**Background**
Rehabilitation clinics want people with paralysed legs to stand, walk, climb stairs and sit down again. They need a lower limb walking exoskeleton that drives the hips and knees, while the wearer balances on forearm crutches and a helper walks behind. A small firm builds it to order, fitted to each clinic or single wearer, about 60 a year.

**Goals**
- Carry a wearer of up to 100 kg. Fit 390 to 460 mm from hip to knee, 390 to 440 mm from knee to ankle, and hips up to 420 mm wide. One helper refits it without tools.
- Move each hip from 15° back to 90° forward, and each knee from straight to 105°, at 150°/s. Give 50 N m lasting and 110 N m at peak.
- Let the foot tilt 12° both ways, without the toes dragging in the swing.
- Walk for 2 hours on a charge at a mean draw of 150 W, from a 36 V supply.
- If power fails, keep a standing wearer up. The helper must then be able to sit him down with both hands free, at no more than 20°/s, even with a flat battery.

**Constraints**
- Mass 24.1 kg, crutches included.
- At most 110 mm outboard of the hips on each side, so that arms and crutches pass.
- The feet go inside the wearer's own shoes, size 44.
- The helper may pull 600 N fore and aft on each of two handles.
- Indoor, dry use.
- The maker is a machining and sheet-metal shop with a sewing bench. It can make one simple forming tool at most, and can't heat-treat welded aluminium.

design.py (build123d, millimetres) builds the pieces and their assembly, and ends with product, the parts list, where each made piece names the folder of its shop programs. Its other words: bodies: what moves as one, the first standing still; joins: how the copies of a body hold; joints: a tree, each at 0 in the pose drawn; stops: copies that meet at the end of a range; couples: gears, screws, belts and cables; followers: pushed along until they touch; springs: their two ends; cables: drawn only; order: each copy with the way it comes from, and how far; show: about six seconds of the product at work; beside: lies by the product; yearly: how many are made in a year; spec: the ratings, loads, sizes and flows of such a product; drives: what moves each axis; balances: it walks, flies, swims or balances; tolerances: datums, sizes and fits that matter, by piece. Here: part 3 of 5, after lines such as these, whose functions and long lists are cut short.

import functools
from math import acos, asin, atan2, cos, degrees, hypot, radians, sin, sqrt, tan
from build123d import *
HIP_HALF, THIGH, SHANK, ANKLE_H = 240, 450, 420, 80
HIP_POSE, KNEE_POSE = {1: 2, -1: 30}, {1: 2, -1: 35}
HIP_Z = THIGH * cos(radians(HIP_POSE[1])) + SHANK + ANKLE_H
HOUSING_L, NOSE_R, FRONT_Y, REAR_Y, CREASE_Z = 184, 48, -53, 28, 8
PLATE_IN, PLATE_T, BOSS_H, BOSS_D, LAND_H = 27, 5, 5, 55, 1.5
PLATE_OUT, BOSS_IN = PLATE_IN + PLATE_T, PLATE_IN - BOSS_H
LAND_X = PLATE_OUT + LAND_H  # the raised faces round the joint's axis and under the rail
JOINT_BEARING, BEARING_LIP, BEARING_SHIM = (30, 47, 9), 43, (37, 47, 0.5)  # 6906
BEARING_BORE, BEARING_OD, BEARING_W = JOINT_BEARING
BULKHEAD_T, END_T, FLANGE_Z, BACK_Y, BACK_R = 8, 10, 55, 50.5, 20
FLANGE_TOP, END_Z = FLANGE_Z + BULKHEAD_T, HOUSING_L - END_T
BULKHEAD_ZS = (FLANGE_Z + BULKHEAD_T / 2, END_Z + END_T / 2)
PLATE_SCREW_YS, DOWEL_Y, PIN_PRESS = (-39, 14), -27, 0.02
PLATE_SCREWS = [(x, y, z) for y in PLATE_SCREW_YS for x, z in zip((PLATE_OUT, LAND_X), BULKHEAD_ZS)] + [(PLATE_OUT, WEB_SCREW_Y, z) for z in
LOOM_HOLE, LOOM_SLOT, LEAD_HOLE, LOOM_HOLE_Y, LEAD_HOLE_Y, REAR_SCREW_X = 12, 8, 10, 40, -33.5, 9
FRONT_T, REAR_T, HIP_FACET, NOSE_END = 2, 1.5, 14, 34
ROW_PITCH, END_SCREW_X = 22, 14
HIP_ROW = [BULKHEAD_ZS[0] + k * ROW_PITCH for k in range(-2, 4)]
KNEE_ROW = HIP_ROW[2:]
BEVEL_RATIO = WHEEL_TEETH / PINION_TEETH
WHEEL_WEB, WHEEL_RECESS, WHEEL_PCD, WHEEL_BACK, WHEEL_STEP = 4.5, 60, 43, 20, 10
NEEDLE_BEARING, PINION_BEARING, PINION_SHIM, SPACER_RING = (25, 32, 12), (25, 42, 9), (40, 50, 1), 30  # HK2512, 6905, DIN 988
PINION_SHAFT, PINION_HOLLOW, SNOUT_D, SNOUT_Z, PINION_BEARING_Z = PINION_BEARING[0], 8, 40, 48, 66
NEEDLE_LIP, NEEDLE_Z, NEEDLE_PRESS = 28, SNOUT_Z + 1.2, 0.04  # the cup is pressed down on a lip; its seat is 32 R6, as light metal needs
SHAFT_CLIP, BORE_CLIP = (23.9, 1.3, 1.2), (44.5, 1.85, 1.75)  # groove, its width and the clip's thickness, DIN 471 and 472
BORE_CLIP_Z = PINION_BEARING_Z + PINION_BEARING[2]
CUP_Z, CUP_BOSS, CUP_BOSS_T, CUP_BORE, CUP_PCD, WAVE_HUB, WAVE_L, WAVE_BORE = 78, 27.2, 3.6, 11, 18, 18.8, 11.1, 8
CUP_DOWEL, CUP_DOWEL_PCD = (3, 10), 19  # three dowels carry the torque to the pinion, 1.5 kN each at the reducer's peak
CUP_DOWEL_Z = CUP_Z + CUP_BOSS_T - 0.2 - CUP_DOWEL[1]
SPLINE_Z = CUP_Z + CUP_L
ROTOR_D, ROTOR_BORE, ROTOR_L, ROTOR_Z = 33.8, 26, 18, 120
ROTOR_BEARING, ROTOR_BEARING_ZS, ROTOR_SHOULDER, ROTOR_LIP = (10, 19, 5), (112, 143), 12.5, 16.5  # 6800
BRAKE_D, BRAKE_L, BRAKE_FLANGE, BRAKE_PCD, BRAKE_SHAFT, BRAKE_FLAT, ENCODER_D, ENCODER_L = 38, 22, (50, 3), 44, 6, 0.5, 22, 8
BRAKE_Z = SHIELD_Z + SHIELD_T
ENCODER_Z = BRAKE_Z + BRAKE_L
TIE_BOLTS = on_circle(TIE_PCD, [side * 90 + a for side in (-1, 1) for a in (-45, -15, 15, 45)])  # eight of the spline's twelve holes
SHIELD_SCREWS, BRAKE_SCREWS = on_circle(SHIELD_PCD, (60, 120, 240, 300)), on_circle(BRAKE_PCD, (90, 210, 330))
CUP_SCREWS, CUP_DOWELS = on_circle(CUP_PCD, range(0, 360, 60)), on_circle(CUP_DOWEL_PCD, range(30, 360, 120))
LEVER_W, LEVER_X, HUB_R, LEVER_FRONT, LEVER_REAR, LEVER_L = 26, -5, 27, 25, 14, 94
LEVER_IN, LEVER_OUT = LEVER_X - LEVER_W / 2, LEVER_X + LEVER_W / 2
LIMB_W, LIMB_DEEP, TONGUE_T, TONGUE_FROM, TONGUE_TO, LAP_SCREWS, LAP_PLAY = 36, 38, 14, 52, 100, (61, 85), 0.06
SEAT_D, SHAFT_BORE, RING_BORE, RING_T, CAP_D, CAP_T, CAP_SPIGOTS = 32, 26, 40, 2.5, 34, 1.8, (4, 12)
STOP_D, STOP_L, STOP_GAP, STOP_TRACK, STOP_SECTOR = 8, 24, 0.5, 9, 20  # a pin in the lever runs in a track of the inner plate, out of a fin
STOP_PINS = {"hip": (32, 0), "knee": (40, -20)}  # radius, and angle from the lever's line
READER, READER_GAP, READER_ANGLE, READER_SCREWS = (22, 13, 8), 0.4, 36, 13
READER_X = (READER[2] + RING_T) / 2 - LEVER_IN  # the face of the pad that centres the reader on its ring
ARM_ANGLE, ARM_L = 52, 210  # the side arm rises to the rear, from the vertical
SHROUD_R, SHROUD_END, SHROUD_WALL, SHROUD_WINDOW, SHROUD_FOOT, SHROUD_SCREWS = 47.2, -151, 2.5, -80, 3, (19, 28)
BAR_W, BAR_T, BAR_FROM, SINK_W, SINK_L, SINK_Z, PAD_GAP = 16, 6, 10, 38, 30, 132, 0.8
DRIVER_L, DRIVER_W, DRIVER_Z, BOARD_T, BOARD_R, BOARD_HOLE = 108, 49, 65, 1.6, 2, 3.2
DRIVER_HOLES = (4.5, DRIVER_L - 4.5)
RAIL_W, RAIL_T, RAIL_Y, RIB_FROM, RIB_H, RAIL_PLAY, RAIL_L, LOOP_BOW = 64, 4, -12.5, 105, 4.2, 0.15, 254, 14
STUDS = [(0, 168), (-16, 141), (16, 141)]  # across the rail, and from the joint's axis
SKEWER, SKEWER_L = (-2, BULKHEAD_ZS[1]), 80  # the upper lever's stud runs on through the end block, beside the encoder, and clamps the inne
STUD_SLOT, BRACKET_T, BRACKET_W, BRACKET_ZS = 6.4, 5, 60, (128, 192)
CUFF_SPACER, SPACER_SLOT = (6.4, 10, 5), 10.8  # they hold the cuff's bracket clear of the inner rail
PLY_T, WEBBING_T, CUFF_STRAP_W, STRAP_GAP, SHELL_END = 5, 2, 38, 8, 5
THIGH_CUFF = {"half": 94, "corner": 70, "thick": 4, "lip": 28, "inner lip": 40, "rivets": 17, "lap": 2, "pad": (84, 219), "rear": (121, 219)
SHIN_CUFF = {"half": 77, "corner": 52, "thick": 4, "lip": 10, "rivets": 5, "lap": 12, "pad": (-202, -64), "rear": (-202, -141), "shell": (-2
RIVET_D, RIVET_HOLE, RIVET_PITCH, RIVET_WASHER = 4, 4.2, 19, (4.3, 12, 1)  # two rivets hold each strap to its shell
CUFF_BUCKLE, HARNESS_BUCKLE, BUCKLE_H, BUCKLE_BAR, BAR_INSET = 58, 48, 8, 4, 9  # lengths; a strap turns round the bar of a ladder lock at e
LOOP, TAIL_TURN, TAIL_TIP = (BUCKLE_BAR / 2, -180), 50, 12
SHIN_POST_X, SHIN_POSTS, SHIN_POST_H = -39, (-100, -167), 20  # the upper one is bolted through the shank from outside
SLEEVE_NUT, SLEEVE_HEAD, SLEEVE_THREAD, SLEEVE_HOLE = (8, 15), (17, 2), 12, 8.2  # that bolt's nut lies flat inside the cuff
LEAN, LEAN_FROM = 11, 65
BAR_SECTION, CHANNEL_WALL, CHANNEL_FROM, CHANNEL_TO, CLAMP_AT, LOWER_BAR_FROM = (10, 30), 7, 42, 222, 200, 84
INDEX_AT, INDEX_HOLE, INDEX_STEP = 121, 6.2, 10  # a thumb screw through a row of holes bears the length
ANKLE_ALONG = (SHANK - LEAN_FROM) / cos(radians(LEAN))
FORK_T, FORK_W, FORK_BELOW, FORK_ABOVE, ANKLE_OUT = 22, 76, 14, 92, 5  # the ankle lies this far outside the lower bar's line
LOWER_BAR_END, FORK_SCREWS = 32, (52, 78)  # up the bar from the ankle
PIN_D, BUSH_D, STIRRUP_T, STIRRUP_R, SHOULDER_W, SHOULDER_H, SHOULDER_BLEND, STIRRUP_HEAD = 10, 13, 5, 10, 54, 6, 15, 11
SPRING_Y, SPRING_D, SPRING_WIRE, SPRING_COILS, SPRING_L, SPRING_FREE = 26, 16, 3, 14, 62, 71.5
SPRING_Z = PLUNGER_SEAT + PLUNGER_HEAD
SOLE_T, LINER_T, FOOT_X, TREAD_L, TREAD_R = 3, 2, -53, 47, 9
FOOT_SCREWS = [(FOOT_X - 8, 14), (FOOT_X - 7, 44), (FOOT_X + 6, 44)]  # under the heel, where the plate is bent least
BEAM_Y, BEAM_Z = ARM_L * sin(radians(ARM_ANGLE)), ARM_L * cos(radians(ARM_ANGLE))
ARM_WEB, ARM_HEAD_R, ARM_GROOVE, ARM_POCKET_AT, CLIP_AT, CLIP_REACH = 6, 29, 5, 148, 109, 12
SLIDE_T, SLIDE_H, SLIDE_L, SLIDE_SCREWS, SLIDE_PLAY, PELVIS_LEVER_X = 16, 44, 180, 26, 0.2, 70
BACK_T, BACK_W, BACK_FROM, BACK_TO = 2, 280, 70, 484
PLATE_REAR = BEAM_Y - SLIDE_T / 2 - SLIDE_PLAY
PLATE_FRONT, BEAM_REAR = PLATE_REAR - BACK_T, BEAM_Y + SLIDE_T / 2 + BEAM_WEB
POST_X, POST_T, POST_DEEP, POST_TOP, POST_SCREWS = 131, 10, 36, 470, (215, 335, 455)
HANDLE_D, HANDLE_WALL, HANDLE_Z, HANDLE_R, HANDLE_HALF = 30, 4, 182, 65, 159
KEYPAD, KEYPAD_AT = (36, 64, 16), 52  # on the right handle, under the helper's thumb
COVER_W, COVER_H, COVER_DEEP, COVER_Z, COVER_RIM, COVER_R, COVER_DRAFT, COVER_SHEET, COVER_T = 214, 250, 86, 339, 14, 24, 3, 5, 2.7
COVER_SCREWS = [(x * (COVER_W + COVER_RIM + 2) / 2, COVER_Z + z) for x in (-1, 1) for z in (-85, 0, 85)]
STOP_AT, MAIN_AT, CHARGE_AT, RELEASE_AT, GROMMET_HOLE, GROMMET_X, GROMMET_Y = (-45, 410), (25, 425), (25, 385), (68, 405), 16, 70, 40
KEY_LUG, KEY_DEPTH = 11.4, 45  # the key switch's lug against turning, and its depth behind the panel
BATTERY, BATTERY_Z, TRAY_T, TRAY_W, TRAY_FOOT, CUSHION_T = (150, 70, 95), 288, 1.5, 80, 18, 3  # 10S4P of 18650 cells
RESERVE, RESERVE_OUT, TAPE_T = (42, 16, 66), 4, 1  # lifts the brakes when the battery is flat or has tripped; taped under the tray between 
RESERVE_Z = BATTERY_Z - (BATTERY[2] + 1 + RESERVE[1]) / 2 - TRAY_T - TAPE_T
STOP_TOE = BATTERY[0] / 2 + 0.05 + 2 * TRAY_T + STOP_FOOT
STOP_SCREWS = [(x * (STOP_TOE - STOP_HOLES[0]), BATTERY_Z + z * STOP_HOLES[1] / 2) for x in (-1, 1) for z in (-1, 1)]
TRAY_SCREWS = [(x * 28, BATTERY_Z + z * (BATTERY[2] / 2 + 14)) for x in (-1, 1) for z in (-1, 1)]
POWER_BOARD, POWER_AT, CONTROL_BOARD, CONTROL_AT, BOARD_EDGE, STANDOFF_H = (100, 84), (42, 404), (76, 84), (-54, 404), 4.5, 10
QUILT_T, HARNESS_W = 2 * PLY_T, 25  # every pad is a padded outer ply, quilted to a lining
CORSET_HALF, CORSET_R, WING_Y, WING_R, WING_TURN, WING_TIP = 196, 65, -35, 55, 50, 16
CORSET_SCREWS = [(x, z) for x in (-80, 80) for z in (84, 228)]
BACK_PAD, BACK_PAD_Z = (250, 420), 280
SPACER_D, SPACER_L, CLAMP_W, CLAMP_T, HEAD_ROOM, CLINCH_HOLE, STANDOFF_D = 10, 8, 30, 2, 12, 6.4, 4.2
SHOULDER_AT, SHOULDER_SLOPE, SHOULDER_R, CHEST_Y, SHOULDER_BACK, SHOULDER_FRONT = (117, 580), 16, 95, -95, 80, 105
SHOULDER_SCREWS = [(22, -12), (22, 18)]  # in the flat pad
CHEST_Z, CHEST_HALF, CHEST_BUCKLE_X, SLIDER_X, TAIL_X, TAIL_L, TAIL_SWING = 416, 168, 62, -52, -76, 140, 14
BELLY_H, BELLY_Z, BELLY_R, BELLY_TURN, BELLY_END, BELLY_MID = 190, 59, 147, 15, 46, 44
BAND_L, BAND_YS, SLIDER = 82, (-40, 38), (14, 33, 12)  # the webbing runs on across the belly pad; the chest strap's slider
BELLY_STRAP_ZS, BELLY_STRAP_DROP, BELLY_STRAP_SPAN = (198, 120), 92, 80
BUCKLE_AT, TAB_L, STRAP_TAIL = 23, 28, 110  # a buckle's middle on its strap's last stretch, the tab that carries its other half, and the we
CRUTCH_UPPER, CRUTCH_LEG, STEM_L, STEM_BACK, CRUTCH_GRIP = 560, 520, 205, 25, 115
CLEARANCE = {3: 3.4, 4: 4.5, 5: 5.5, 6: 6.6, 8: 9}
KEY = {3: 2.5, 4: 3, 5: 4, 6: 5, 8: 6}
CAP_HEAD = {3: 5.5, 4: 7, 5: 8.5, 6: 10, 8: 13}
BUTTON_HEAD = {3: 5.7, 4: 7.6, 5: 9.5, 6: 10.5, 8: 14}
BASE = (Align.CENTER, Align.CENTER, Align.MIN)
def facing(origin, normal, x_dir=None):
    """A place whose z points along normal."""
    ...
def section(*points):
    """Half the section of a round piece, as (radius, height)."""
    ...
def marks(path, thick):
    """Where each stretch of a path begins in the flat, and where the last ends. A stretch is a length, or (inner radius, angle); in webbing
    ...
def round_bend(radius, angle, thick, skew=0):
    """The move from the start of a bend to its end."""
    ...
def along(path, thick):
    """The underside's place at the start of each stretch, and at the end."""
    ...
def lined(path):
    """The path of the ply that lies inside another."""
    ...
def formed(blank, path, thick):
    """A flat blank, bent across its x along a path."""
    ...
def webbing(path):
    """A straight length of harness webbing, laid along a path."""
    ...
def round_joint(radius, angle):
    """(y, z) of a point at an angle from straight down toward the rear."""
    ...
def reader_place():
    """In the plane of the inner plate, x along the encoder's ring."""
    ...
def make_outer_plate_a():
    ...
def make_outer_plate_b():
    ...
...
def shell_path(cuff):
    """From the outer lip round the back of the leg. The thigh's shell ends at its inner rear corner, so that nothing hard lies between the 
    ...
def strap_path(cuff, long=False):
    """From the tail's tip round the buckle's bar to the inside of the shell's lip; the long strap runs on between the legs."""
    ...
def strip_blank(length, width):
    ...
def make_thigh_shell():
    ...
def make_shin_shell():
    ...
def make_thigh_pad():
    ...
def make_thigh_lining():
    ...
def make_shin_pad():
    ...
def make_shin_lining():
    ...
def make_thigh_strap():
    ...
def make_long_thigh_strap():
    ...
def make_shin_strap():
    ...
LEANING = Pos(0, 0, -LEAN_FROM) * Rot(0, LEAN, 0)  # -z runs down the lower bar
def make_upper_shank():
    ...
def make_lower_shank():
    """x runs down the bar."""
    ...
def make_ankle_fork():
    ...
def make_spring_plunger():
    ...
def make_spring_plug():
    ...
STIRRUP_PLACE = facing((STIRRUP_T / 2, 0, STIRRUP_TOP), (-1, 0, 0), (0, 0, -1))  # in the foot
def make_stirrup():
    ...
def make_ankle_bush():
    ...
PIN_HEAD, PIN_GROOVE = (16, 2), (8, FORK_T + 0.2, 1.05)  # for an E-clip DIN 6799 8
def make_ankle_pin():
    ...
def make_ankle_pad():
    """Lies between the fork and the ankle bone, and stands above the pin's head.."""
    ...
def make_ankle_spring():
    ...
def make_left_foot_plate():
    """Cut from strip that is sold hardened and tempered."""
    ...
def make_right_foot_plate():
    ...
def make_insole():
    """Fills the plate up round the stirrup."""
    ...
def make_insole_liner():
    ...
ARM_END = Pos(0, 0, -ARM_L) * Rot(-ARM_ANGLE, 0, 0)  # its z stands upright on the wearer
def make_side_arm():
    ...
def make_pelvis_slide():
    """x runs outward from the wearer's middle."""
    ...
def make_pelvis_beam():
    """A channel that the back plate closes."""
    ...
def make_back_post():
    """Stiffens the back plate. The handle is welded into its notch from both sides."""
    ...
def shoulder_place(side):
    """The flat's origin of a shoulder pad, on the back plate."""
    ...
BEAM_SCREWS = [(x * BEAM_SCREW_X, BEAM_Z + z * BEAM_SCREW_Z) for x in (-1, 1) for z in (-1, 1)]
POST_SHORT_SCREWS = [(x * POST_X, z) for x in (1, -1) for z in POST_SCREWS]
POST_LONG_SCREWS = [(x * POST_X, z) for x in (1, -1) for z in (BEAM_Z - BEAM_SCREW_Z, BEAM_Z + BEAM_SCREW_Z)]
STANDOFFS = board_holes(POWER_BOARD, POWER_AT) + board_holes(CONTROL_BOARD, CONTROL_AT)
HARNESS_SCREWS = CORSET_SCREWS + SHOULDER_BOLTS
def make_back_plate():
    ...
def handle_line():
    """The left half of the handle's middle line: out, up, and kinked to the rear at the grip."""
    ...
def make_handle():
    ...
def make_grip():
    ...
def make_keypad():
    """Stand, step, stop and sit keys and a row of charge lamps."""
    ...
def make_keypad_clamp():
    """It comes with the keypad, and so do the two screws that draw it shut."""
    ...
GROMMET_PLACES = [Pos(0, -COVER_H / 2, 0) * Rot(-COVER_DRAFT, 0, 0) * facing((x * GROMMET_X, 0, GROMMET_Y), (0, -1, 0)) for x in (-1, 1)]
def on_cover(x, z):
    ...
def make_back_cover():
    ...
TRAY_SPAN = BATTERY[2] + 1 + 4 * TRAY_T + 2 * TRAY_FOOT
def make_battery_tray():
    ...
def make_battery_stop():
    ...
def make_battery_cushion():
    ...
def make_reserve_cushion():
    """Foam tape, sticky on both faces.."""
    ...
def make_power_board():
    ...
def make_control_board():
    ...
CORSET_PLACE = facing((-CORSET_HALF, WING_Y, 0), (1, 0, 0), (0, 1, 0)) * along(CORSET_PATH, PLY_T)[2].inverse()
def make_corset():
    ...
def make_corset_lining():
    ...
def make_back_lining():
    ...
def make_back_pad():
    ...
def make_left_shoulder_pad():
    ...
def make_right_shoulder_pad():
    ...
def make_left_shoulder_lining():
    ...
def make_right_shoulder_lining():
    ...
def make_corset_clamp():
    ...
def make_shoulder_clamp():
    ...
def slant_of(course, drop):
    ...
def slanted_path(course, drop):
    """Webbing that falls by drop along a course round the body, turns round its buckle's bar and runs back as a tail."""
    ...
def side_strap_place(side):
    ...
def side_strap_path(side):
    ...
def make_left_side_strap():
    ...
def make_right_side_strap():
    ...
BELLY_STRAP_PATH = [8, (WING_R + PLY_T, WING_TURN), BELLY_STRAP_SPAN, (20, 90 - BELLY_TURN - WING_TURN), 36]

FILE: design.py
BELLY_PATH = [BELLY_END, (BELLY_R, BELLY_TURN), BELLY_MID, (BELLY_R, BELLY_TURN), BELLY_END]


def belly_strap_place(side, z):
    return facing((side * (CORSET_HALF + WEBBING_T), WING_Y + BELLY_STRAP_PATH[0], z), (-side, 0, 0), (0, -1, 0))


def belly_strap_path(side):
    return slanted_path(BELLY_STRAP_PATH, side * BELLY_STRAP_DROP)


def make_left_belly_strap():
    return webbing(belly_strap_path(1))


def make_right_belly_strap():
    return mirror(make_left_belly_strap(), Plane.XZ)


def belly_pad_place():
    """The pad lies against the ends of its straps."""
    middle = facing((BELLY_MID / 2, 0, BELLY_Z), (0, 1, 0), (-1, 0, 0)) * along(BELLY_PATH, PLY_T)[2].inverse()
    strap = (belly_strap_place(1, 0) * along(BELLY_STRAP_PATH, WEBBING_T)[-1] * Pos(0, 0, WEBBING_T)).position
    edge = middle.position
    return Pos(0, strap.Y - edge.Y + (edge.X - strap.X) * tan(radians(BELLY_TURN)), 0) * middle


def belly_pad_blank(path):
    with BuildSketch() as blank:
        Rectangle(marks(path, PLY_T)[-1], BELLY_H, align=(Align.MIN, Align.CENTER))
        fillet(blank.vertices().group_by(Axis.Y)[-1], 32)
        fillet(blank.vertices().group_by(Axis.Y)[0], BELLY_END - 1)
    return blank.sketch


def make_belly_pad():
    with BuildPart() as pad:
        add(formed(belly_pad_blank(BELLY_PATH), BELLY_PATH, PLY_T))
    return pad.part


def make_belly_lining():
    with BuildPart() as lining:
        add(formed(belly_pad_blank(lined(BELLY_PATH)), lined(BELLY_PATH), PLY_T))
    return lining.part


def flat_strap(length):
    with BuildPart() as strap:
        extrude(strip_blank(length, HARNESS_W), WEBBING_T)
    return strap.part


CHEST_BAR_X = CHEST_BUCKLE_X - HARNESS_BUCKLE / 2 + BAR_INSET
CHEST_PATH = [CHEST_HALF + CHEST_BAR_X, LOOP, CHEST_BAR_X - TAIL_X, (WEBBING_T, 180, -45 - TAIL_SWING / 2), TAIL_L]


def make_long_chest_strap():
    """Round the buckle's bar and back through the slider, where its tail folds over and hangs."""
    return webbing(CHEST_PATH)


def make_short_chest_strap():
    return flat_strap(CHEST_HALF - CHEST_BUCKLE_X - STRAP_GAP)


def make_buckle_tab():
    return flat_strap(TAB_L)


def make_belly_band():
    return flat_strap(BAND_L)


# ---------------------------------------------------------------- other bought parts


def key_socket(size, top, deep):
    with BuildSketch(Plane.XY.offset(top)) as hexagon:
        RegularPolygon(size / 2, 6, major_radius=False)
    extrude(hexagon.sketch, -deep, mode=Mode.SUBTRACT)


def shank_of(d, length):
    return [(0, -length), (0.4 * d, -length), (d / 2, 0.1 * d - length)]


@functools.cache
def cap_screw(d, length):
    with BuildPart() as screw:
        revolve(section(*shank_of(d, length), (d / 2, 0), (CAP_HEAD[d] / 2, 0), (CAP_HEAD[d] / 2, d), (0, d)), Axis.Z)
        key_socket(KEY[d], d, d / 2)
    return screw.part


@functools.cache
def button_screw(d, length):
    r, high = BUTTON_HEAD[d] / 2, 0.55 * d
    with BuildPart() as screw:
        with BuildSketch(Plane.XZ):
            with BuildLine():
                Polyline((0.45 * r, high), (0, high), *shank_of(d, length), (d / 2, 0), (r, 0), (r, 0.15 * high))
                ThreePointArc((r, 0.15 * high), (0.78 * r, 0.66 * high), (0.45 * r, high))
            make_face()
        revolve(axis=Axis.Z)
        key_socket(0.62 * d, high, 0.35 * d)
    return screw.part


@functools.cache
def flat_screw(d, length):
    with BuildPart() as screw:
        revolve(section(*shank_of(d, length), (d / 2, -0.62 * d), (1.12 * d, 0), (0, 0)), Axis.Z)
        key_socket(0.62 * d, 0, 0.4 * d)
    return screw.part


def clinch_stud(d, length):
    with BuildPart() as stud:
        revolve(section((0, 0), (d / 2, 0), (d / 2, length - 0.12 * d), (0.38 * d, length), (0, length)), Axis.Z)
    return stud.part


def make_lock_nut():
    with BuildPart() as nut:
        with BuildSketch():
            RegularPolygon(3.5, 6, major_radius=False)
        extrude(amount=3.2)
        revolve(section((0, 3.2), (3.3, 3.2), (2.8, 5), (0, 5)), Axis.Z)
        Hole(2)
    return nut.part


def make_sleeve_nut():
    (d, long), (head, high) = SLEEVE_NUT, SLEEVE_HEAD
    with BuildPart() as nut:
        Cylinder(head / 2, high, align=BASE)
        fillet(nut.edges().group_by(Axis.Z)[-1], 0.6 * high)
        with Locations((0, 0, -long)):
            Cylinder(d / 2, long, align=BASE)
            chamfer(nut.edges().group_by(Axis.Z)[0], 0.3)
            Cylinder(3, SLEEVE_THREAD, align=BASE, mode=Mode.SUBTRACT)
        key_socket(4, high, 4)
    return nut.part


def make_clinch_nut():
    with BuildPart() as nut:
        revolve(section((2.5, -0.9), (CLINCH_HOLE / 2, -0.9), (CLINCH_HOLE / 2, 0), (4.35, 0), (4.35, 2), (2.5, 2)), Axis.Z)
    return nut.part


def rivet(grip):
    """As set, with a round head at each end."""
    r, head = RIVET_D / 2, 0.875 * RIVET_D
    with BuildPart() as body:
        with BuildSketch(Plane.XZ):
            with BuildLine():
                Polyline((head, 0), (r, 0), (r, -grip), (head, -grip))
                RadiusArc((head, -grip), (0, -grip - 0.6 * RIVET_D), head + 0.25)
                Line((0, -grip - 0.6 * RIVET_D), (0, 0.6 * RIVET_D))
                RadiusArc((0, 0.6 * RIVET_D), (head, 0), head + 0.25)
            make_face()
        revolve(axis=Axis.Z)
    return body.part


def make_thumb_screw():
    with BuildPart() as screw:
        revolve(section(*shank_of(6, 16), (3, 0), (6, 0), (6, 10), (11.5, 10), (12, 10.5), (12, 14.5), (11.5, 15), (0, 15)), Axis.Z)
        with Locations((0, 0, 10)):
            with PolarLocations(12, 24):
                Cylinder(0.6, 5, align=BASE, mode=Mode.SUBTRACT)
    return screw.part


def dowel(d, length):
    with BuildPart() as pin:
        Cylinder(d / 2, length, align=BASE)
        chamfer(pin.edges().filter_by(GeomType.CIRCLE), d / 12)
    return pin.part


def washer(bore, outer, thick):
    with BuildPart() as ring:
        Cylinder(outer / 2, thick, align=BASE)
        Hole(bore / 2)
    return ring.part


def make_e_clip():
    with BuildPart() as clip:
        with BuildSketch():
            Circle(8)
            Circle(4, mode=Mode.SUBTRACT)
            Polygon((0, -3.3), (9, -4), (9, 4), (0, 3.3), align=None, mode=Mode.SUBTRACT)
        extrude(amount=1)
    return clip.part


CAM_Z, CAM_R = 11, 8


def cam_stud(length):
    """Stud, thrust washer and pivot of a cam lever."""
    with BuildPart() as stud:
        revolve(section(*shank_of(6, length), (3, 0), (9, 0), (9, CAM_Z - CAM_R), (3, CAM_Z - CAM_R), (3, CAM_Z), (0, CAM_Z)), Axis.Z)
        with Locations((0, 0, CAM_Z)):
            Cylinder(4.5, 16, rotation=(90, 0, 0))
    return stud.part


def make_cam_handle():
    with BuildPart() as handle:
        with BuildSketch(Plane.XZ):
            with BuildLine():
                Spline((3, 15), (18, 11), (42, 12), (70, 5))
                Line((70, 5), (72, 8))
                Spline((72, 8), (43, 16), (19, 16), (0, CAM_Z + CAM_R - 0.2))
                Line((0, CAM_Z + CAM_R - 0.2), (3, 15))
            make_face()
            with Locations((0, CAM_Z)):
                Circle(CAM_R)
                Circle(4.5, mode=Mode.SUBTRACT)
        extrude(amount=7.5, both=True)
        with Locations((0, 0, CAM_Z - CAM_R)):
            Box(2 * CAM_R, 6.2, 2 * CAM_R - 2, mode=Mode.SUBTRACT)
    return handle.part

def buckle(strap, length):
    """A closed two-part buckle; the webbing runs along x. At each end it turns round a bar and leaves under the lip that locks it."""
    wide, bar, loop = strap + 7, length / 2 - BAR_INSET, BUCKLE_BAR / 2 + WEBBING_T + 0.5
    with BuildPart() as body:
        with BuildSketch():
            RectangleRounded(length, wide, 5)
        extrude(amount=BUCKLE_H)
        with BuildSketch(Plane.XY.offset(BUCKLE_H)):
            Ellipse(bar - loop - 1, wide / 2 - 3)
        extrude(amount=2)
        chamfer(body.faces().sort_by(Axis.Z)[-1].edges(), 1)
        for side in (-1, 1):
            with Locations((side * bar, 0)):
                Box(2 * loop, strap + 1, BUCKLE_H, align=BASE, mode=Mode.SUBTRACT)
            with Locations((side * length / 2, 0)):
                Box(2 * BAR_INSET, strap + 1, BUCKLE_BAR + WEBBING_T, align=BASE, mode=Mode.SUBTRACT)
            with Locations((side * bar, 0, BUCKLE_BAR / 2)):
                Cylinder(BUCKLE_BAR / 2 - 0.02, strap + 2, rotation=(90, 0, 0))
        with Locations((2, 0, BUCKLE_H)):  # where its halves meet
            Box(1, wide, BUCKLE_H, mode=Mode.SUBTRACT)
    return body.part


def make_strap_slider():
    """The strap and its tail run through it along x."""
    long, wide, high = SLIDER
    with BuildPart() as slider:
        with BuildSketch(Plane.YZ):
            RectangleRounded(wide, high, 3)
            with GridLocations(0, BUCKLE_BAR + WEBBING_T, 1, 2):
                Rectangle(HARNESS_W + 1, WEBBING_T, mode=Mode.SUBTRACT)
        extrude(amount=long / 2, both=True)
    return slider.part


def make_battery():
    with BuildPart() as battery:
        Box(BATTERY[0], BATTERY[2], BATTERY[1], align=BASE)
        fillet(battery.edges(), 5)
    return battery.part


def make_reserve_battery():
    with BuildPart() as battery:
        Box(*RESERVE, align=BASE)
        fillet(battery.edges(), 2)
    return battery.part


def make_stop_button():
    with BuildPart() as body:
        revolve(section((0, -14), (11, -14), (11, 0), (14.75, 0), (14.75, 11), (8, 11), (8, 9), (9.5, 9), (9.5, 1), (0, 1)), Axis.Z)
    return body.part


def make_stop_button_head():
    with BuildPart() as head:
        revolve(section((0, 1), (9.5, 1), (9.5, 9), (8, 9), (8, 20), (20, 24), (20, 39), (0, 39)), Axis.Z)
        fillet(head.faces().sort_by(Axis.Z)[-1].edges(), 6)
    return head.part


def make_stop_contacts():
    with BuildPart() as contacts:
        with Locations((0, 0, -47)):
            Box(38, 30, 33, align=BASE)
    return contacts.part


def panel_nut(d, flats, high):
    with BuildPart() as nut:
        with BuildSketch():
            RegularPolygon(flats / 2, 6, major_radius=False)
        extrude(amount=-high)
        Hole(d / 2)
    return nut.part


def make_main_switch():
    with BuildPart() as switch:
        revolve(section((0, -28), (7, -28), (7, -16), (8, -16), (8, 0), (9, 0), (9, 1), (8, 2), (6, 2), (6, 3.5), (0, 3.5)), Axis.Z)
    return switch.part


def make_key_switch():
    """With its key in."""
    with BuildPart() as head:
        revolve(section((0, -16), (11, -16), (11, 0), (15, 0), (15, 7.5), (13.5, 9), (9.5, 9), (9, 10.5), (0, 10.5)), Axis.Z)
        with Locations((0, KEY_LUG, -2)):
            Cylinder(1.5, 2, align=BASE)
        with BuildSketch(Plane.YZ):
            with Locations((0, 16)):
                Rectangle(8, 14)
            with Locations((0, 32)):
                RectangleRounded(24, 20, 7)
            with Locations((0, 37)):
                Circle(2.5, mode=Mode.SUBTRACT)
        extrude(amount=1, both=True)
    return head.part


def make_key_switch_contacts():
    with BuildPart() as contacts:
        with Locations((0, 0, -20)):
            Box(30, 34, 4, align=BASE)
        with Locations(*[(x, 0, -KEY_DEPTH) for x in (-10, 10)]):
            Box(10, 40, KEY_DEPTH - 20, align=BASE)
    return contacts.part


def make_charge_socket():
    with BuildPart() as socket:
        revolve(section((0, -18), (7, -18), (7, -11.5), (8, -11.5), (8, 0), (9.5, 0), (9.5, 2.5), (6.5, 2.5), (6.5, -6), (0, -6)), Axis.Z)
        with Locations((0, 0, -6)):
            with PolarLocations(3.8, 3):
                Cylinder(1, 7, align=BASE)
    return socket.part


def grommet(hole, wall, lip):
    r = hole / 2
    with BuildPart() as ring:
        revolve(section((r - lip, lip), (r + 1.25 * lip, lip), (r + 1.25 * lip, 0), (r, 0), (r, -wall), (r + lip / 2, -wall), (r, -wall - lip), (r - lip, -wall - lip)), Axis.Z)
    return ring.part


def make_loom_clip():
    with BuildPart() as clip:
        with BuildSketch(Plane.XZ):
            with Locations((CLIP_REACH, 6.5)):
                Circle(6.5)
            with Locations((-5, 0)):
                Rectangle(CLIP_REACH + 5, 2, align=Align.MIN)
            with Locations((CLIP_REACH, 6.5)):
                Circle(5.3, mode=Mode.SUBTRACT)
        extrude(amount=5, both=True)
        Hole(CLEARANCE[4] / 2, 3)
    return clip.part


CRUTCH_STEM = Rot(-STEM_BACK, 0, 0)


def crutch(length):
    """A forearm crutch as bought, set to a length below its grip."""
    with BuildPart() as stick:
        revolve(section((9.5, -CRUTCH_UPPER), (13, -CRUTCH_UPPER), (13, 25 - CRUTCH_UPPER), (11, 25 - CRUTCH_UPPER), (11, -50), (14, -50), (15, 0), (12, 18), (0, 18), (0, -50), (9.5, -50)), Axis.Z)
        with Locations(*[facing((0, 0, 50 + 25 * k - CRUTCH_UPPER), (0, -1, 0)) for k in range(8)]):  # holes of the pin lock
            Hole(3, 12)
        with BuildSketch(Plane(Pos(0, 0, -length) * Plane.XZ.location)):  # lower tube and rubber tip
            with BuildLine():
                Polyline((20, 20), (13, 36), (12.5, 55), (9.5, 55), (9.5, CRUTCH_LEG), (8, CRUTCH_LEG), (8, 12), (0, 12), (0, 0))
                RadiusArc((0, 0), (20, 20), -20)
            make_face()
        revolve(axis=Axis.Z)
        with BuildSketch(Plane.XZ):  # grip, with a reflector in its end
            SlotOverall(44, 32, rotation=90)
        extrude(amount=CRUTCH_GRIP)
        with BuildSketch(Plane.XZ):
            Circle(11)
        extrude(amount=CRUTCH_GRIP + 2)
        with Locations(CRUTCH_STEM):
            Cylinder(11, STEM_L, align=BASE)
        with BuildSketch(Plane(CRUTCH_STEM * Pos(0, -52, STEM_L - 50))):  # forearm cuff
            Circle(48)
            Circle(44, mode=Mode.SUBTRACT)
            with Locations((0, -48)):
                Rectangle(64, 40, mode=Mode.SUBTRACT)
        extrude(amount=60)
    return stick.part


# ---------------------------------------------------------------- places

SIDES = (1, -1)
SIDE_NAME = {1: "left", -1: "right"}
TORSO = Pos(0, 0, HIP_Z)
BACK = TORSO * facing((0, PLATE_FRONT, 0), (0, 1, 0), (-1, 0, 0))
FLIP, INNER_PLY = Rot(180, 0, 0), Pos(0, 0, PLY_T)


class Drive:
    """The places of one hip or knee drive. Its outer side lies at hand * X."""

    def __init__(self, joint, side):
        thigh = TORSO * Pos(side * HIP_HALF, 0, 0) * Rot(-HIP_POSE[side], 0, 0)
        hip = joint == "hip"
        self.joint, self.side, self.name = joint, side, f"{SIDE_NAME[side]} {joint}"
        self.index = (0 if hip else 2) + SIDES.index(side)
        self.hand = -side if hip else side
        self.angle = ARM_ANGLE - HIP_POSE[side] if hip else KNEE_POSE[side]
        self.housing = thigh * (Rot(0, 180, 0) if hip else Pos(0, 0, -THIGH))
        self.lever = self.housing * Rot(self.angle, 0, 0) * Pos(self.hand * LEVER_X, 0, 0)
        self.shaft = self.housing * Rot(self.angle, 0, 0) * facing((0, 0, 0), (self.hand, 0, 0), (0, 0, 1))
        self.handed = self.housing * Rot(0, 0, 90 - 90 * self.hand)
        self.pinion = self.handed * Rot(0, 0, -self.hand * BEVEL_RATIO * self.angle)
        self.reader = self.housing * Plane.YZ.offset(-self.hand * READER_X).location * reader_place() * Rot(90 - 90 * self.hand, 0, 0)
        self.bar = self.housing * facing((0, FRONT_Y, 0), (0, 1, 0), (0, 0, 1))
        self.board = self.bar * Pos(DRIVER_Z, 0, BAR_T)
        self.case = f"{self.name} housing"
        self.output = f"{SIDE_NAME[side]} {'pelvis' if hip else 'shank'}"

    def side_face(self, out, x, y, z, toward=1):
        """On the outer (+1) or inner (-1) side, x from the middle, facing away from it; its x runs along Z."""
        return self.housing * facing((out * self.hand * x, y, z), (out * self.hand, 0, 0), (0, 0, toward))

    def front(self, x, z):
        return self.housing * facing((x, FRONT_Y - FRONT_T, z), (0, -1, 0))


class Leg:
    """The places below one knee. In shank and fork, +X is outward."""

    def __init__(self, knee):
        side, turned = knee.side, Rot(0, 0, 90 - 90 * knee.side)
        self.side, self.name, self.index = side, SIDE_NAME[side], SIDES.index(side)
        self.shank = knee.lever * turned
        self.bar = self.shank * LEANING * facing((-BAR_SECTION[0] / 2, 0, 0), (1, 0, 0), (0, 0, -1))
        self.foot = knee.lever * Pos(side * (ANKLE_OUT - (SHANK - LEAN_FROM) * tan(radians(LEAN))), 0, -SHANK)
        self.fork = self.foot * turned
        self.pin = self.fork * facing((-FORK_T / 2, 0, 0), (1, 0, 0), (0, 1, 0))
        self.thigh_cuff = knee.housing * Pos(-side * (LAND_X + CUFF_SPACER[2] + BRACKET_T + THIGH_CUFF["half"]), RAIL_Y, 0)
        self.shin_cuff = knee.lever * Pos(side * (SHIN_POST_X - SHIN_CUFF["half"]), 0, 0)
        self.cuff_screws = [self.shank * facing((SHIN_POST_X - SHIN_CUFF["thick"], 0, z), (-1, 0, 0)) for z in SHIN_POSTS]

    def insole(self, low, thick):
        return self.foot * (Pos(0, 0, low - ANKLE_H) if self.side > 0 else Pos(0, 0, low + thick - ANKLE_H) * Rot(0, 180, 0))


HIPS, KNEES = [Drive("hip", side) for side in SIDES], [Drive("knee", side) for side in SIDES]
DRIVES = HIPS + KNEES
HAND_A, HAND_B = [d for d in DRIVES if d.hand > 0], [d for d in DRIVES if d.hand < 0]
LEGS = [Leg(knee) for knee in KNEES]
CUFFS = [(leg.thigh_cuff, THIGH_CUFF) for leg in LEGS] + [(leg.shin_cuff, SHIN_CUFF) for leg in LEGS]
COVER = BACK * Pos(0, COVER_Z, BACK_T)
HANDLE = TORSO * Pos(0, PLATE_REAR + HANDLE_D / 2, HANDLE_Z)
POWER, CONTROL = (BACK * Pos(*at, BACK_T + STANDOFF_H) for at in (POWER_AT, CONTROL_AT))
STOP, MAIN, CHARGE, RELEASE = (COVER * Pos(*on_cover(*at), COVER_DEEP) for at in (STOP_AT, MAIN_AT, CHARGE_AT, RELEASE_AT))
SKEWERS = [d.side_face(1, LAND_X + RAIL_T, RAIL_Y + SKEWER[0], SKEWER[1]) for d in KNEES]
THIGH_LEVERS = [d.side_face(1, LAND_X + RAIL_T, RAIL_Y + y, z, -1) for d in KNEES for y, z in STUDS[1:]]
LONG_LEVERS = [leg.bar * Pos(CLAMP_AT, 0, BAR_SECTION[0]) for leg in LEGS] + [TORSO * facing((side * PELVIS_LEVER_X, BEAM_REAR, BEAM_Z), (0, 1, 0), (0, 0, -1)) for side in SIDES]
INDEX_SCREWS = [leg.bar * Pos(INDEX_AT, 0, BAR_SECTION[0]) for leg in LEGS]
BELLY_STRAPS = [(side, TORSO * belly_strap_place(side, z) * Rot(0, 0, -side * slant_of(BELLY_STRAP_PATH, BELLY_STRAP_DROP))) for side in SIDES for z in BELLY_STRAP_ZS]
CLIPS = [d.lever * facing((0, LIMB_DEEP / 2, -CLIP_AT), (0, 1, 0), (-d.hand, 0, 0)) for d in HIPS]


def shell_place(k):
    """The left thigh's shell is turned over."""
    at, cuff = CUFFS[k]
    middle = Pos(0, 0, sum(cuff["shell"]) / 2)
    side = facing((-cuff["half"], -cuff_flat(cuff) / 2, 0), (1, 0, 0), (0, 1, 0))
    return at * middle * Rot(0, 180 if k == 0 else 0, 0) * middle.inverse() * side * along(shell_path(cuff), cuff["thick"])[2].inverse()


def rivet_places(k):
    """On the shell's outside, facing the leg."""
    _, cuff = CUFFS[k]
    thick, starts = cuff["thick"], along(shell_path(cuff), cuff["thick"])
    ends = [start * round_bend(cuff["corner"] - thick, angle, thick) for start, angle in ((starts[1], cuff["lip"] - cuff["rivets"]), (starts[-3], cuff["rivets"]))]
    return [shell_place(k) * end * Pos(0, z + n * RIVET_PITCH / 2, 0) for end in ends for z in cuff["straps"] for n in (-1, 1)]


def cuff_front(cuff, x, inward=0):
    return facing((-x, cuff["thick"] - cuff["half"] + inward, 0), (0, 1, 0), (-1, 0, 0))


def strap_places(k, *ways):
    """The straps that run from the buckles toward these ways along X."""
    at, cuff = CUFFS[k]
    tip = cuff_front(cuff, CUFF_BUCKLE / 2 - BAR_INSET) * along(strap_path(cuff), WEBBING_T)[4].inverse()
    return [at * Pos(0, 0, z) * Rot(0, 90 + 90 * toward, 0) * tip for toward in ways for z in cuff["straps"]]


def on_chest(x, out=0):
    return TORSO * facing((x, CHEST_Y - out, CHEST_Z), (0, -1, 0), (1, 0, 0))


def split_place(path):
    """Where a strap's buckle lies, in the strap as it is bent."""
    return along(path, WEBBING_T)[path.index(LOOP)] * Pos(HARNESS_BUCKLE / 2 - BAR_INSET, 0, 0)


SPLITS = [at * split_place(belly_strap_path(side)) for side, at in BELLY_STRAPS] + [TORSO * side_strap_place(side) * split_place(side_strap_path(side)) for side in SIDES]


def grip_place(side):
    kink, end = (Vector(side * p.X, p.Y, p.Z) for p in handle_line()[1:])
    return HANDLE * facing(end, end - kink)


def keypad_place():
    knee, kink = (Vector(-p.X, p.Y, p.Z) for p in handle_line()[:2])
    rise = (kink - knee).normalized()
    return HANDLE * facing(kink - rise * KEYPAD_AT, rise, Vector(0, 1, 0).cross(rise))


def crutch_place(top, tip, length):
    """The rounded tip stands on the floor."""
    run = Vector(top[0] - tip[0], top[1] - tip[1], 0)
    up = (run + Vector(0, 0, sqrt((length - 20) ** 2 - run.length**2))).normalized()
    return facing(Vector(*tip, 20) + up * (length - 20), up, Vector(0, 1, 0).cross(up))


def placed(piece, places):
    return [at * piece for at in places]


if __name__ == "__main__":
    rear_of_plate = BACK * Pos(0, 0, BACK_T)
    bearings = [d.side_face(out, BOSS_IN, 0, 0) for d in DRIVES for out in (1, -1)]
    spring_bores = [leg.fork * Pos(0, y * SPRING_Y, 0) for leg in LEGS for y in (-1, 1)]
    shin_bolts = [leg.shank * facing((LIMB_W / 2, 0, SHIN_POSTS[0]), (1, 0, 0)) for leg in LEGS]
    rivets = [rivet_places(k) for k in range(len(CUFFS))]
    housings, pinions, shafts = ([getattr(d, part) for d in DRIVES] for part in ("housing", "pinion", "shaft"))
    assembly = Compound(children=[
        BACK * make_back_plate(),  # Back plate-1
        *placed(make_clinch_nut(), [rear_of_plate * Pos(*at) for at in HARNESS_SCREWS]),  # Harness nut
        BACK * Pos(0, BEAM_Z, BACK_T) * make_pelvis_beam(),  # Pelvis beam-1
        *placed(make_back_post(), [TORSO * facing((side * POST_X, PLATE_REAR, 0), (1, 0, 0), (0, 1, 0)) for side in SIDES]),  # Back post
        HANDLE * make_handle(),  # Handle-1
        *placed(make_grip(), [grip_place(side) for side in SIDES]),  # Handle grip
        keypad_place() * make_keypad(),  # Keypad-1
        keypad_place() * FLIP * make_keypad_clamp(),  # Keypad clamp-1
        *placed(button_screw(5, 12), [BACK * Pos(*at) * FLIP for at in BEAM_SCREWS + POST_SHORT_SCREWS]),  # Back screw, thread lock
        *placed(button_screw(5, 35), [BACK * Pos(*at) * FLIP for at in POST_LONG_SCREWS]),  # Post screw
        rear_of_plate * Pos(0, BATTERY_Z) * make_battery(),  # Battery-1
        rear_of_plate * Pos(0, BATTERY_Z, BATTERY[1] - 0.3 * CUSHION_T) * make_battery_cushion(),  # Battery cushion-1
        rear_of_plate * Pos(0, BATTERY_Z - TRAY_SPAN / 2) * Rot(0, 0, 90) * make_battery_tray(),  # Battery tray-1
        rear_of_plate * facing((0, RESERVE_Z + RESERVE[1] / 2, RESERVE_OUT + RESERVE[2] / 2), (0, 1, 0), (1, 0, 0)) * make_reserve_cushion(),  # Reserve cushion-1
        rear_of_plate * Pos(0, RESERVE_Z, RESERVE_OUT) * make_reserve_battery(),  # Reserve battery-1
        *placed(make_battery_stop(), [rear_of_plate * Pos(0, BATTERY_Z) * Rot(0, 0, turn) * Pos(-STOP_TOE, 0) for turn in (0, 180)]),  # Battery stop
        *placed(clinch_stud(4, 10), [BACK * Pos(*at) for at in TRAY_SCREWS + STOP_SCREWS]),  # Tray stud
        *placed(make_lock_nut(), [rear_of_plate * Pos(*at, TRAY_T) for at in TRAY_SCREWS + STOP_SCREWS]),  # Tray nut
        *placed(washer(3, STANDOFF_D, BACK_T + STANDOFF_H), [BACK * Pos(*at) for at in STANDOFFS]),  # Standoff
        POWER * make_power_board(),  # Power board-1
        CONTROL * make_control_board(),  # Control board-1
        *placed(button_screw(3, 6), [d.board * Pos(x, 0, BOARD_T) for d in DRIVES for x in DRIVER_HOLES] + [rear_of_plate * Pos(*at, STANDOFF_H + BOARD_T) for at in STANDOFFS]),  # Board screw
        COVER * make_back_cover(),  # Back cover-1
        *placed(clinch_stud(4, 12), [BACK * Pos(*at) for at in COVER_SCREWS]),  # Back cover stud
        *placed(washer(4.3, 9, 0.8), [rear_of_plate * Pos(*at, COVER_T) for at in COVER_SCREWS]),  # Back cover washer
        *placed(make_lock_nut(), [rear_of_plate * Pos(*at, COVER_T + 0.8) for at in COVER_SCREWS]),  # Back cover nut
        STOP * make_stop_button(),  # Emergency stop button-1
        STOP * make_stop_button_head(),  # Emergency stop head-1
        STOP * make_stop_contacts(),  # Emergency stop contacts-1
        STOP * Pos(0, 0, -COVER_T) * panel_nut(22, 27, 6),  # Emergency stop nut-1
        MAIN * make_main_switch(),  # Main switch-1
        RELEASE * make_key_switch(),  # Brake release switch-1
        RELEASE * make_key_switch_contacts(),  # Brake release contacts-1
        RELEASE * Pos(0, 0, -COVER_T) * panel_nut(22, 27, 5),  # Brake release nut-1
        CHARGE * make_charge_socket(),  # Charge socket-1
        *placed(panel_nut(16, 19, 3), [at * Pos(0, 0, -COVER_T) for at in (MAIN, CHARGE)]),  # Panel nut
        *placed(grommet(GROMMET_HOLE, COVER_T, 2), [COVER * at for at in GROMMET_PLACES]),  # Grommet
        *placed(make_pelvis_slide(), [TORSO * facing((0, BEAM_Y, BEAM_Z), (0, 1, 0), (side, 0, 0)) for side in SIDES]),  # Pelvis slide
        *placed(make_side_arm(), [d.lever for d in HIPS]),  # Side arm
        *placed(button_screw(8, 40), [d.lever * ARM_END * facing((d.hand * (LIMB_W / 2 - ARM_GROOVE), 0, z * SLIDE_SCREWS / 2), (d.hand, 0, 0)) for d in HIPS for z in (-1, 1)]),  # Slide screw
        *placed(make_loom_clip(), CLIPS),  # Loom clip
        *placed(button_screw(4, 8), [at * Pos(0, 0, 2) for at in CLIPS]),  # Clip screw
        *placed(make_outer_plate_a(), [d.housing for d in HAND_A]),  # Outer plate A
        *placed(make_outer_plate_b(), [d.housing for d in HAND_B]),  # Outer plate B
        *placed(make_inner_plate_a(), [d.housing for d in HAND_A]),  # Inner plate A
        *placed(make_inner_plate_b(), [d.housing for d in HAND_B]),  # Inner plate B
        *placed(make_motor_flange(), housings),  # Motor flange
        *placed(make_end_block(), housings),  # End block
        *placed(make_nose_web(), housings),  # Nose web
        *placed(grommet(LOOM_HOLE, BULKHEAD_T, 1), [d.housing * Pos(0, LOOM_HOLE_Y, FLANGE_TOP) for d in HIPS]),  # Flange grommet
        *placed(grommet(LEAD_HOLE, BULKHEAD_T, 1), [at * Pos(0, LEAD_HOLE_Y, FLANGE_TOP) for at in housings]),  # Lead grommet
        *placed(grommet(LOOM_HOLE, END_T, 1), [at * Pos(0, LOOM_HOLE_Y, END_Z) * FLIP for at in housings]),  # End grommet
        *placed(make_gear_guard(), [d.handed for d in DRIVES]),  # Gear guard
        *placed(flat_screw(4, 12), [d.side_face(out, *at) for d in DRIVES for out in (1, -1) for at in PLATE_SCREWS]),  # Plate screw
        *placed(dowel(4, 12), [d.side_face(out, PLATE_OUT - 12, DOWEL_Y, z) for d in DRIVES for out in (1, -1) for z in BULKHEAD_ZS]),  # Plate dowel
        *placed(dowel(STOP_D, STOP_L), [d.lever * facing((d.hand * (STOP_GAP - PLATE_IN - LEVER_X), *round_joint(*STOP_PINS[d.joint])), (d.hand, 0, 0)) for d in DRIVES]),  # Stop pin
        *placed(make_hip_cover(), [d.housing * facing((0, FRONT_Y - FRONT_T, HOUSING_L), (0, 1, 0), (0, 0, -1)) for d in HIPS]),  # Hip cover
        *placed(make_knee_cover(), [d.housing * facing((0, FRONT_Y - FRONT_T, HOUSING_L), (0, 1, 0), (0, 0, -1)) for d in KNEES]),  # Knee cover
        *placed(make_rear_cover(), [at * facing((-PLATE_OUT, REAR_Y + 0.3, 0), (1, 0, 0), (0, 1, 0)) for at in housings]),  # Rear cover
        *placed(button_screw(3, 6), [d.front(0, z) for d in DRIVES for z in (HIP_ROW if d in HIPS else KNEE_ROW) if z != BULKHEAD_ZS[0]]),  # Row screw, thread lock
        *placed(button_screw(3, 12), [d.front(0, BULKHEAD_ZS[0]) for d in DRIVES]),  # Long row screw
        *placed(button_screw(3, 6), [at for d in DRIVES for at in [d.front(x * END_SCREW_X, BULKHEAD_ZS[1]) for x in (-1, 1)] + [d.housing * facing((x * REAR_SCREW_X, BACK_Y + REAR_T, z), (0, 1, 0)) for z in BULKHEAD_ZS for x in (-1, 1)]]),  # Cover screw, thread lock
        *placed(make_driver_bar(), [d.bar for d in DRIVES]),  # Driver bar
        *placed(make_thermal_pad(), [d.bar * Pos(SINK_Z, 0, BAR_T - PAD_GAP) for d in DRIVES]),  # Thermal pad
        *placed(make_driver_board(), [d.board for d in DRIVES]),  # Driver board
        *placed(make_reducer_housing(), housings),  # Reducer housing
        *placed(washer(PINION_SHIM[0] + 0.1, *PINION_SHIM[1:]), [at * Pos(0, 0, FLANGE_TOP) for at in housings]),  # Pinion shim
        *placed(make_needle_cup(), [at * Pos(0, 0, NEEDLE_Z) for at in housings]),  # Needle bearing cup
        *placed(make_needles(), [at * Pos(0, 0, NEEDLE_Z) for at in housings]),  # Needle bearing needles
        *placed(make_bevel_pinion(), pinions),  # Bevel pinion
        *placed(circlip(SHAFT_CLIP[0], SPACER_RING, SHAFT_CLIP[2]), [at * Pos(0, 0, PINION_BEARING_Z - SHAFT_CLIP[2]) for at in pinions]),  # Shaft circlip
        *placed(bearing_ring(PINION_BEARING, outer=True), [at * Pos(0, 0, PINION_BEARING_Z) for at in housings]),  # Pinion bearing outer ring
        *placed(bearing_balls(PINION_BEARING), [at * Pos(0, 0, PINION_BEARING_Z) for at in housings]),  # Pinion bearing balls
        *placed(bearing_ring(PINION_BEARING, outer=False), [at * Pos(0, 0, PINION_BEARING_Z) for at in housings]),  # Pinion bearing inner ring
        *placed(circlip(PINION_BEARING[1] - 5, BORE_CLIP[0], BORE_CLIP[2]), [at * Pos(0, 0, BORE_CLIP_Z) for at in housings]),  # Bore circlip
        *placed(make_pinion_spacer(), [at * Pos(0, 0, BORE_CLIP_Z) for at in housings]),  # Pinion spacer
        *placed(dowel(*CUP_DOWEL), [at * Pos(x, y, CUP_DOWEL_Z) for at in pinions for x, y in CUP_DOWELS]),  # Flexspline dowel
        *placed(make_flexspline(), pinions),  # Flexspline
        *placed(cap_screw(4, 12), [at * Pos(x, y, CUP_Z + CUP_BOSS_T) for at in pinions for x, y in CUP_SCREWS]),  # Flexspline screw, thread lock
        *placed(make_circular_spline(), housings),  # Circular spline
        *placed(make_wave_generator(), housings),  # Wave generator
        *placed(make_rotor_key(), housings),  # Rotor key
        *placed(washer(3.2, 12, 0.8), [at * Pos(0, 0, SPLINE_Z) * FLIP for at in housings]),  # Rotor washer
        *placed(button_screw(3, 6), [at * Pos(0, 0, SPLINE_Z - 0.8) * FLIP for at in housings]),  # Rotor screw, thread lock
        *placed(make_rotor_shaft(), housings),  # Rotor shaft
        *placed(washer(ROTOR_BORE, ROTOR_D, ROTOR_L), [at * Pos(0, 0, ROTOR_Z) for at in housings]),  # Motor rotor
        *placed(washer(ROTOR_BEARING[0], 12.9, ROTOR_BEARING[2]), [at * Pos(0, 0, z) for at in housings for z in ROTOR_BEARING_ZS]),  # Rotor bearing inner ring
        *placed(washer(13.4, *ROTOR_BEARING[1:]), [at * Pos(0, 0, z) for at in housings for z in ROTOR_BEARING_ZS]),  # Rotor bearing outer ring
        *placed(make_motor_housing(), housings),  # Motor housing
        *placed(make_motor_stator(), housings),  # Motor stator
        *placed(make_motor_shield(), housings),  # Motor shield
        *placed(cap_screw(3, 10), [at * Pos(x, y, BRAKE_Z) for at in housings for x, y in SHIELD_SCREWS]),  # Shield screw
        *placed(cap_screw(3, 55), [at * Pos(x, y, FLANGE_Z) * FLIP for at in housings for x, y in TIE_BOLTS]),  # Tie bolt
        *placed(make_brake(), housings),  # Brake
        *placed(flatted_disc(BRAKE_D - 8, BRAKE_Z + BRAKE_FLANGE[1] + 0.5, 4), housings),  # Brake disc
        *placed(cap_screw(3, 8), [at * Pos(x, y, BRAKE_Z + BRAKE_FLANGE[1]) for at in housings for x, y in BRAKE_SCREWS]),  # Brake screw, thread lock
        *placed(make_motor_encoder(), housings),  # Motor encoder
        *placed(flatted_disc(ENCODER_D - 6, ENCODER_Z + 2.5, 3), housings),  # Motor encoder disc
        *placed(make_bevel_wheel(), shafts),  # Bevel wheel
        *placed(cap_screw(6, 16), [at * Rot(0, 0, 30 + 60 * k) * Pos(WHEEL_PCD / 2, 0, LEVER_OUT + WHEEL_WEB) for at in shafts for k in range(6)]),  # Wheel screw
        *placed(make_wheel_spacer(), [at * Pos(0, 0, LEVER_OUT + WHEEL_WEB) for at in shafts]),  # Wheel spacer
        *placed(make_output_shaft(), shafts),  # Output shaft
        *placed(make_output_lever(), [d.lever for d in HIPS]),  # Hip lever
        *placed(make_output_lever(), [d.lever for d in KNEES]),  # Knee lever
        *placed(make_knee_shroud(), [d.lever for d in KNEES]),  # Knee shroud

        *placed(cap_screw(3, 8), [d.lever * facing((0, -LEVER_FRONT - SHROUD_FOOT, -z), (0, -1, 0)) for d in KNEES for z in SHROUD_SCREWS]),  # Shroud screw, thread lock
        *placed(button_screw(8, 30), [d.lever * facing((0, -LEVER_FRONT, -z), (0, -1, 0)) for d in DRIVES for z in LAP_SCREWS]),  # Lever screw
        *placed(bearing_ring(JOINT_BEARING, outer=True), bearings),  # Joint bearing outer ring
        *placed(bearing_balls(JOINT_BEARING), bearings),  # Joint bearing balls
        *placed(bearing_ring(JOINT_BEARING, outer=False), bearings),  # Joint bearing inner ring
        *placed(washer(BEARING_SHIM[0], BEARING_SHIM[1] - 0.1, BEARING_SHIM[2]), [at * Pos(0, 0, BEARING_W) for at in bearings]),  # Bearing shim
        *placed(make_outer_cap(), [at * Pos(0, 0, BOSS_IN + BEARING_W) for at in shafts]),  # Outer cap
        *placed(make_inner_cap(), [at * FLIP * Pos(0, 0, BOSS_IN + BEARING_W) for at in shafts]),  # Inner cap
        *placed(flat_screw(6, 60), [at * Pos(0, 0, BOSS_IN + BEARING_W + CAP_T) for at in shafts]),  # Axis screw
        *placed(make_encoder_ring(), shafts),  # Joint encoder ring
        *placed(make_encoder_reader(), [d.reader for d in DRIVES]),  # Joint encoder reader
        *placed(flat_screw(3, 12), [d.reader * Pos(x * READER_SCREWS / 2, 0, READER[2]) for d in DRIVES for x in (-1, 1)]),  # Reader screw
        *placed(make_thigh_rail(), [d.housing * facing((d.hand * (LAND_X + RAIL_T / 2) + RAIL_T / 2, RAIL_Y, 0), (-1, 0, 0), (0, 0, 1)) for d in HIPS]),  # Thigh rail
        *placed(make_inner_thigh_rail(), [d.side_face(-1, LAND_X, RAIL_Y, 0) for d in HIPS]),  # Inner thigh rail
        *placed(button_screw(6, 10), [d.side_face(out, LAND_X + RAIL_T, RAIL_Y + y, z) for d in HIPS for out in (1, -1) for y, z in STUDS]),  # Rail screw, thread lock
        *placed(cam_stud(10), THIGH_LEVERS),  # Thigh clamp stud
        *placed(make_cam_handle(), THIGH_LEVERS),  # Thigh clamp lever
        *placed(cam_stud(SKEWER_L), SKEWERS),  # Through clamp stud
        *placed(make_cam_handle(), SKEWERS),  # Through clamp lever
        *placed(make_clamp_shoe(), [d.side_face(-1, LAND_X + RAIL_T, RAIL_Y + SKEWER[0], SKEWER[1]) for d in KNEES]),  # Clamp shoe
        *placed(washer(*CUFF_SPACER), [d.side_face(-1, LAND_X, RAIL_Y + y, z) for d in KNEES for y, z in STUDS]),  # Cuff spacer
        *placed(cam_stud(16), LONG_LEVERS),  # Clamp stud
        *placed(make_cam_handle(), LONG_LEVERS),  # Clamp lever
        *placed(make_cuff_bracket(), [d.housing * facing((-d.hand * (LAND_X + CUFF_SPACER[2]), RAIL_Y, 0), (-d.hand, 0, 0), (0, -d.hand, 0)) for d in KNEES]),  # Cuff bracket
        *placed(button_screw(6, 20), [d.side_face(-1, LAND_X + CUFF_SPACER[2] + BRACKET_T + THIGH_CUFF["thick"], RAIL_Y + y, z) for d in KNEES for y, z in STUDS]),  # Thigh cuff screw
        *placed(make_thigh_shell(), map(shell_place, (0, 1))),  # Thigh cuff shell
        *placed(make_thigh_pad(), [at * cuff_front(cuff, 1, WEBBING_T) for at, cuff in CUFFS[:2]]),  # Thigh cuff pad
        *placed(make_thigh_lining(), [at * cuff_front(cuff, 1, WEBBING_T + PLY_T) for at, cuff in CUFFS[:2]]),  # Thigh cuff lining
        *placed(make_thigh_strap(), [at for leg in LEGS for at in strap_places(leg.index, leg.side)]),  # Thigh strap
        *placed(make_long_thigh_strap(), [at for leg in LEGS for at in strap_places(leg.index, -leg.side)]),  # Long thigh strap
        *placed(rivet(THIGH_CUFF["thick"] + WEBBING_T + RIVET_WASHER[2]), [at * FLIP for at in rivets[0] + rivets[1]]),  # Thigh strap rivet
        *placed(make_shin_shell(), map(shell_place, (2, 3))),  # Shin cuff shell
        *placed(make_shin_pad(), [at * cuff_front(cuff, 1, WEBBING_T) for at, cuff in CUFFS[2:]]),  # Shin cuff pad
        *placed(make_shin_lining(), [at * cuff_front(cuff, 1, WEBBING_T + PLY_T) for at, cuff in CUFFS[2:]]),  # Shin cuff lining
        *placed(make_shin_strap(), [at for k in (2, 3) for at in strap_places(k, -1, 1)]),  # Shin strap
        *placed(rivet(SHIN_CUFF["thick"] + WEBBING_T + RIVET_WASHER[2]), [at * FLIP for at in rivets[2] + rivets[3]]),  # Shin strap rivet
        *placed(washer(*RIVET_WASHER), [at * Pos(0, 0, cuff["thick"] + WEBBING_T) for places, (_, cuff) in zip(rivets, CUFFS) for at in places]),  # Strap washer
        *placed(buckle(CUFF_STRAP_W, CUFF_BUCKLE), [at * Pos(0, 0, z) * cuff_front(cuff, 0) * FLIP for at, cuff in CUFFS for z in cuff["straps"]]),  # Cuff buckle
        *placed(cap_screw(6, 55), [at * Pos(0, 0, 1.6) for at in shin_bolts]),  # Shin cuff bolt
        *placed(washer(6.4, 12, 1.6), shin_bolts),  # Shin cuff washer
        *placed(make_sleeve_nut(), [leg.cuff_screws[0] for leg in LEGS]),  # Shin cuff nut
        *placed(button_screw(5, 12), [leg.cuff_screws[1] for leg in LEGS]),  # Shin cuff screw, thread lock
        *placed(make_upper_shank(), [leg.shank for leg in LEGS]),  # Upper shank
        *placed(make_lower_shank(), [leg.bar for leg in LEGS]),  # Lower shank
        *placed(make_thumb_screw(), INDEX_SCREWS),  # Index screw
        *placed(flat_screw(6, 20), [leg.bar * Pos(ANKLE_ALONG - x, 0, BAR_SECTION[0]) for leg in LEGS for x in FORK_SCREWS]),  # Fork screw
        *placed(make_ankle_fork(), [leg.fork for leg in LEGS]),  # Ankle fork
        *placed(make_ankle_pin(), [leg.pin for leg in LEGS]),  # Ankle pin
        *placed(make_ankle_pad(), [leg.fork * facing((-FORK_T / 2, 0, 0), (-1, 0, 0), (0, -1, 0)) for leg in LEGS]),  # Ankle pad
        *placed(make_e_clip(), [leg.pin * Pos(0, 0, PIN_GROOVE[1]) for leg in LEGS]),  # Ankle clip
        *placed(make_spring_plunger(), spring_bores),  # Spring plunger
        *placed(make_ankle_spring(), [at * Pos(0, 0, SPRING_Z) for at in spring_bores]),  # Ankle spring
        *placed(make_spring_plug(), [at * Pos(0, 0, SPRING_Z + SPRING_L) for at in spring_bores]),  # Spring plug
        *placed(make_ankle_bush(), [leg.pin * Pos(0, 0, (FORK_T - STIRRUP_T) / 2) for leg in LEGS]),  # Ankle bush
        *placed(make_stirrup(), [leg.fork * STIRRUP_PLACE for leg in LEGS]),  # Stirrup
        LEGS[0].foot * Pos(0, 0, -ANKLE_H) * make_left_foot_plate(),  # Left foot plate-1
        LEGS[1].foot * Pos(0, 0, -ANKLE_H) * make_right_foot_plate(),  # Right foot plate-1
        *placed(flat_screw(4, 8), [leg.foot * Pos(leg.side * x, y, -ANKLE_H) * FLIP for leg in LEGS for x, y in FOOT_SCREWS]),  # Foot screw, thread lock
        *placed(make_insole(), [leg.insole(SOLE_T, STIRRUP_T) for leg in LEGS]),  # Insole
        *placed(make_insole_liner(), [leg.insole(SOLE_T + STIRRUP_T, LINER_T) for leg in LEGS]),  # Insole liner
        TORSO * CORSET_PLACE * make_corset(),  # Corset-1
        TORSO * CORSET_PLACE * INNER_PLY * make_corset_lining(),  # Corset lining-1
        TORSO * shoulder_place(1) * make_left_shoulder_pad(),  # Left shoulder pad-1
        TORSO * shoulder_place(-1) * make_right_shoulder_pad(),  # Right shoulder pad-1
        TORSO * shoulder_place(1) * INNER_PLY * make_left_shoulder_lining(),  # Left shoulder lining-1
        TORSO * shoulder_place(-1) * INNER_PLY * make_right_shoulder_lining(),  # Right shoulder lining-1
        *placed(washer(5.3, SPACER_D, SPACER_L), [BACK * Pos(*at) * FLIP for at in HARNESS_SCREWS]),  # Harness spacer
        *placed(make_corset_clamp(), [BACK * Pos(x, (low + high) / 2, -SPACER_L) * FLIP * Rot(0, 0, 90) for (x, low), (_, high) in (CORSET_SCREWS[:2], CORSET_SCREWS[2:])]),  # Corset clamp
        *placed(make_shoulder_clamp(), [TORSO * shoulder_place(side) * Pos(x, -side * (low + high) / 2, SPACER_L) * Rot(0, 0, 90) for side in SIDES for (x, low), (_, high) in [SHOULDER_SCREWS]]),  # Shoulder clamp
        *placed(button_screw(5, 16), [BACK * Pos(*at, -SPACER_L - CLAMP_T) * FLIP for at in HARNESS_SCREWS]),  # Harness screw
        BACK * Pos(0, BACK_PAD_Z, -QUILT_T - PLY_T) * make_back_pad(),  # Back pad-1
        BACK * Pos(0, BACK_PAD_Z, -2 * QUILT_T) * make_back_lining(),  # Back lining-1
        TORSO * side_strap_place(1) * make_left_side_strap(),  # Left side strap-1
        TORSO * side_strap_place(-1) * make_right_side_strap(),  # Right side strap-1
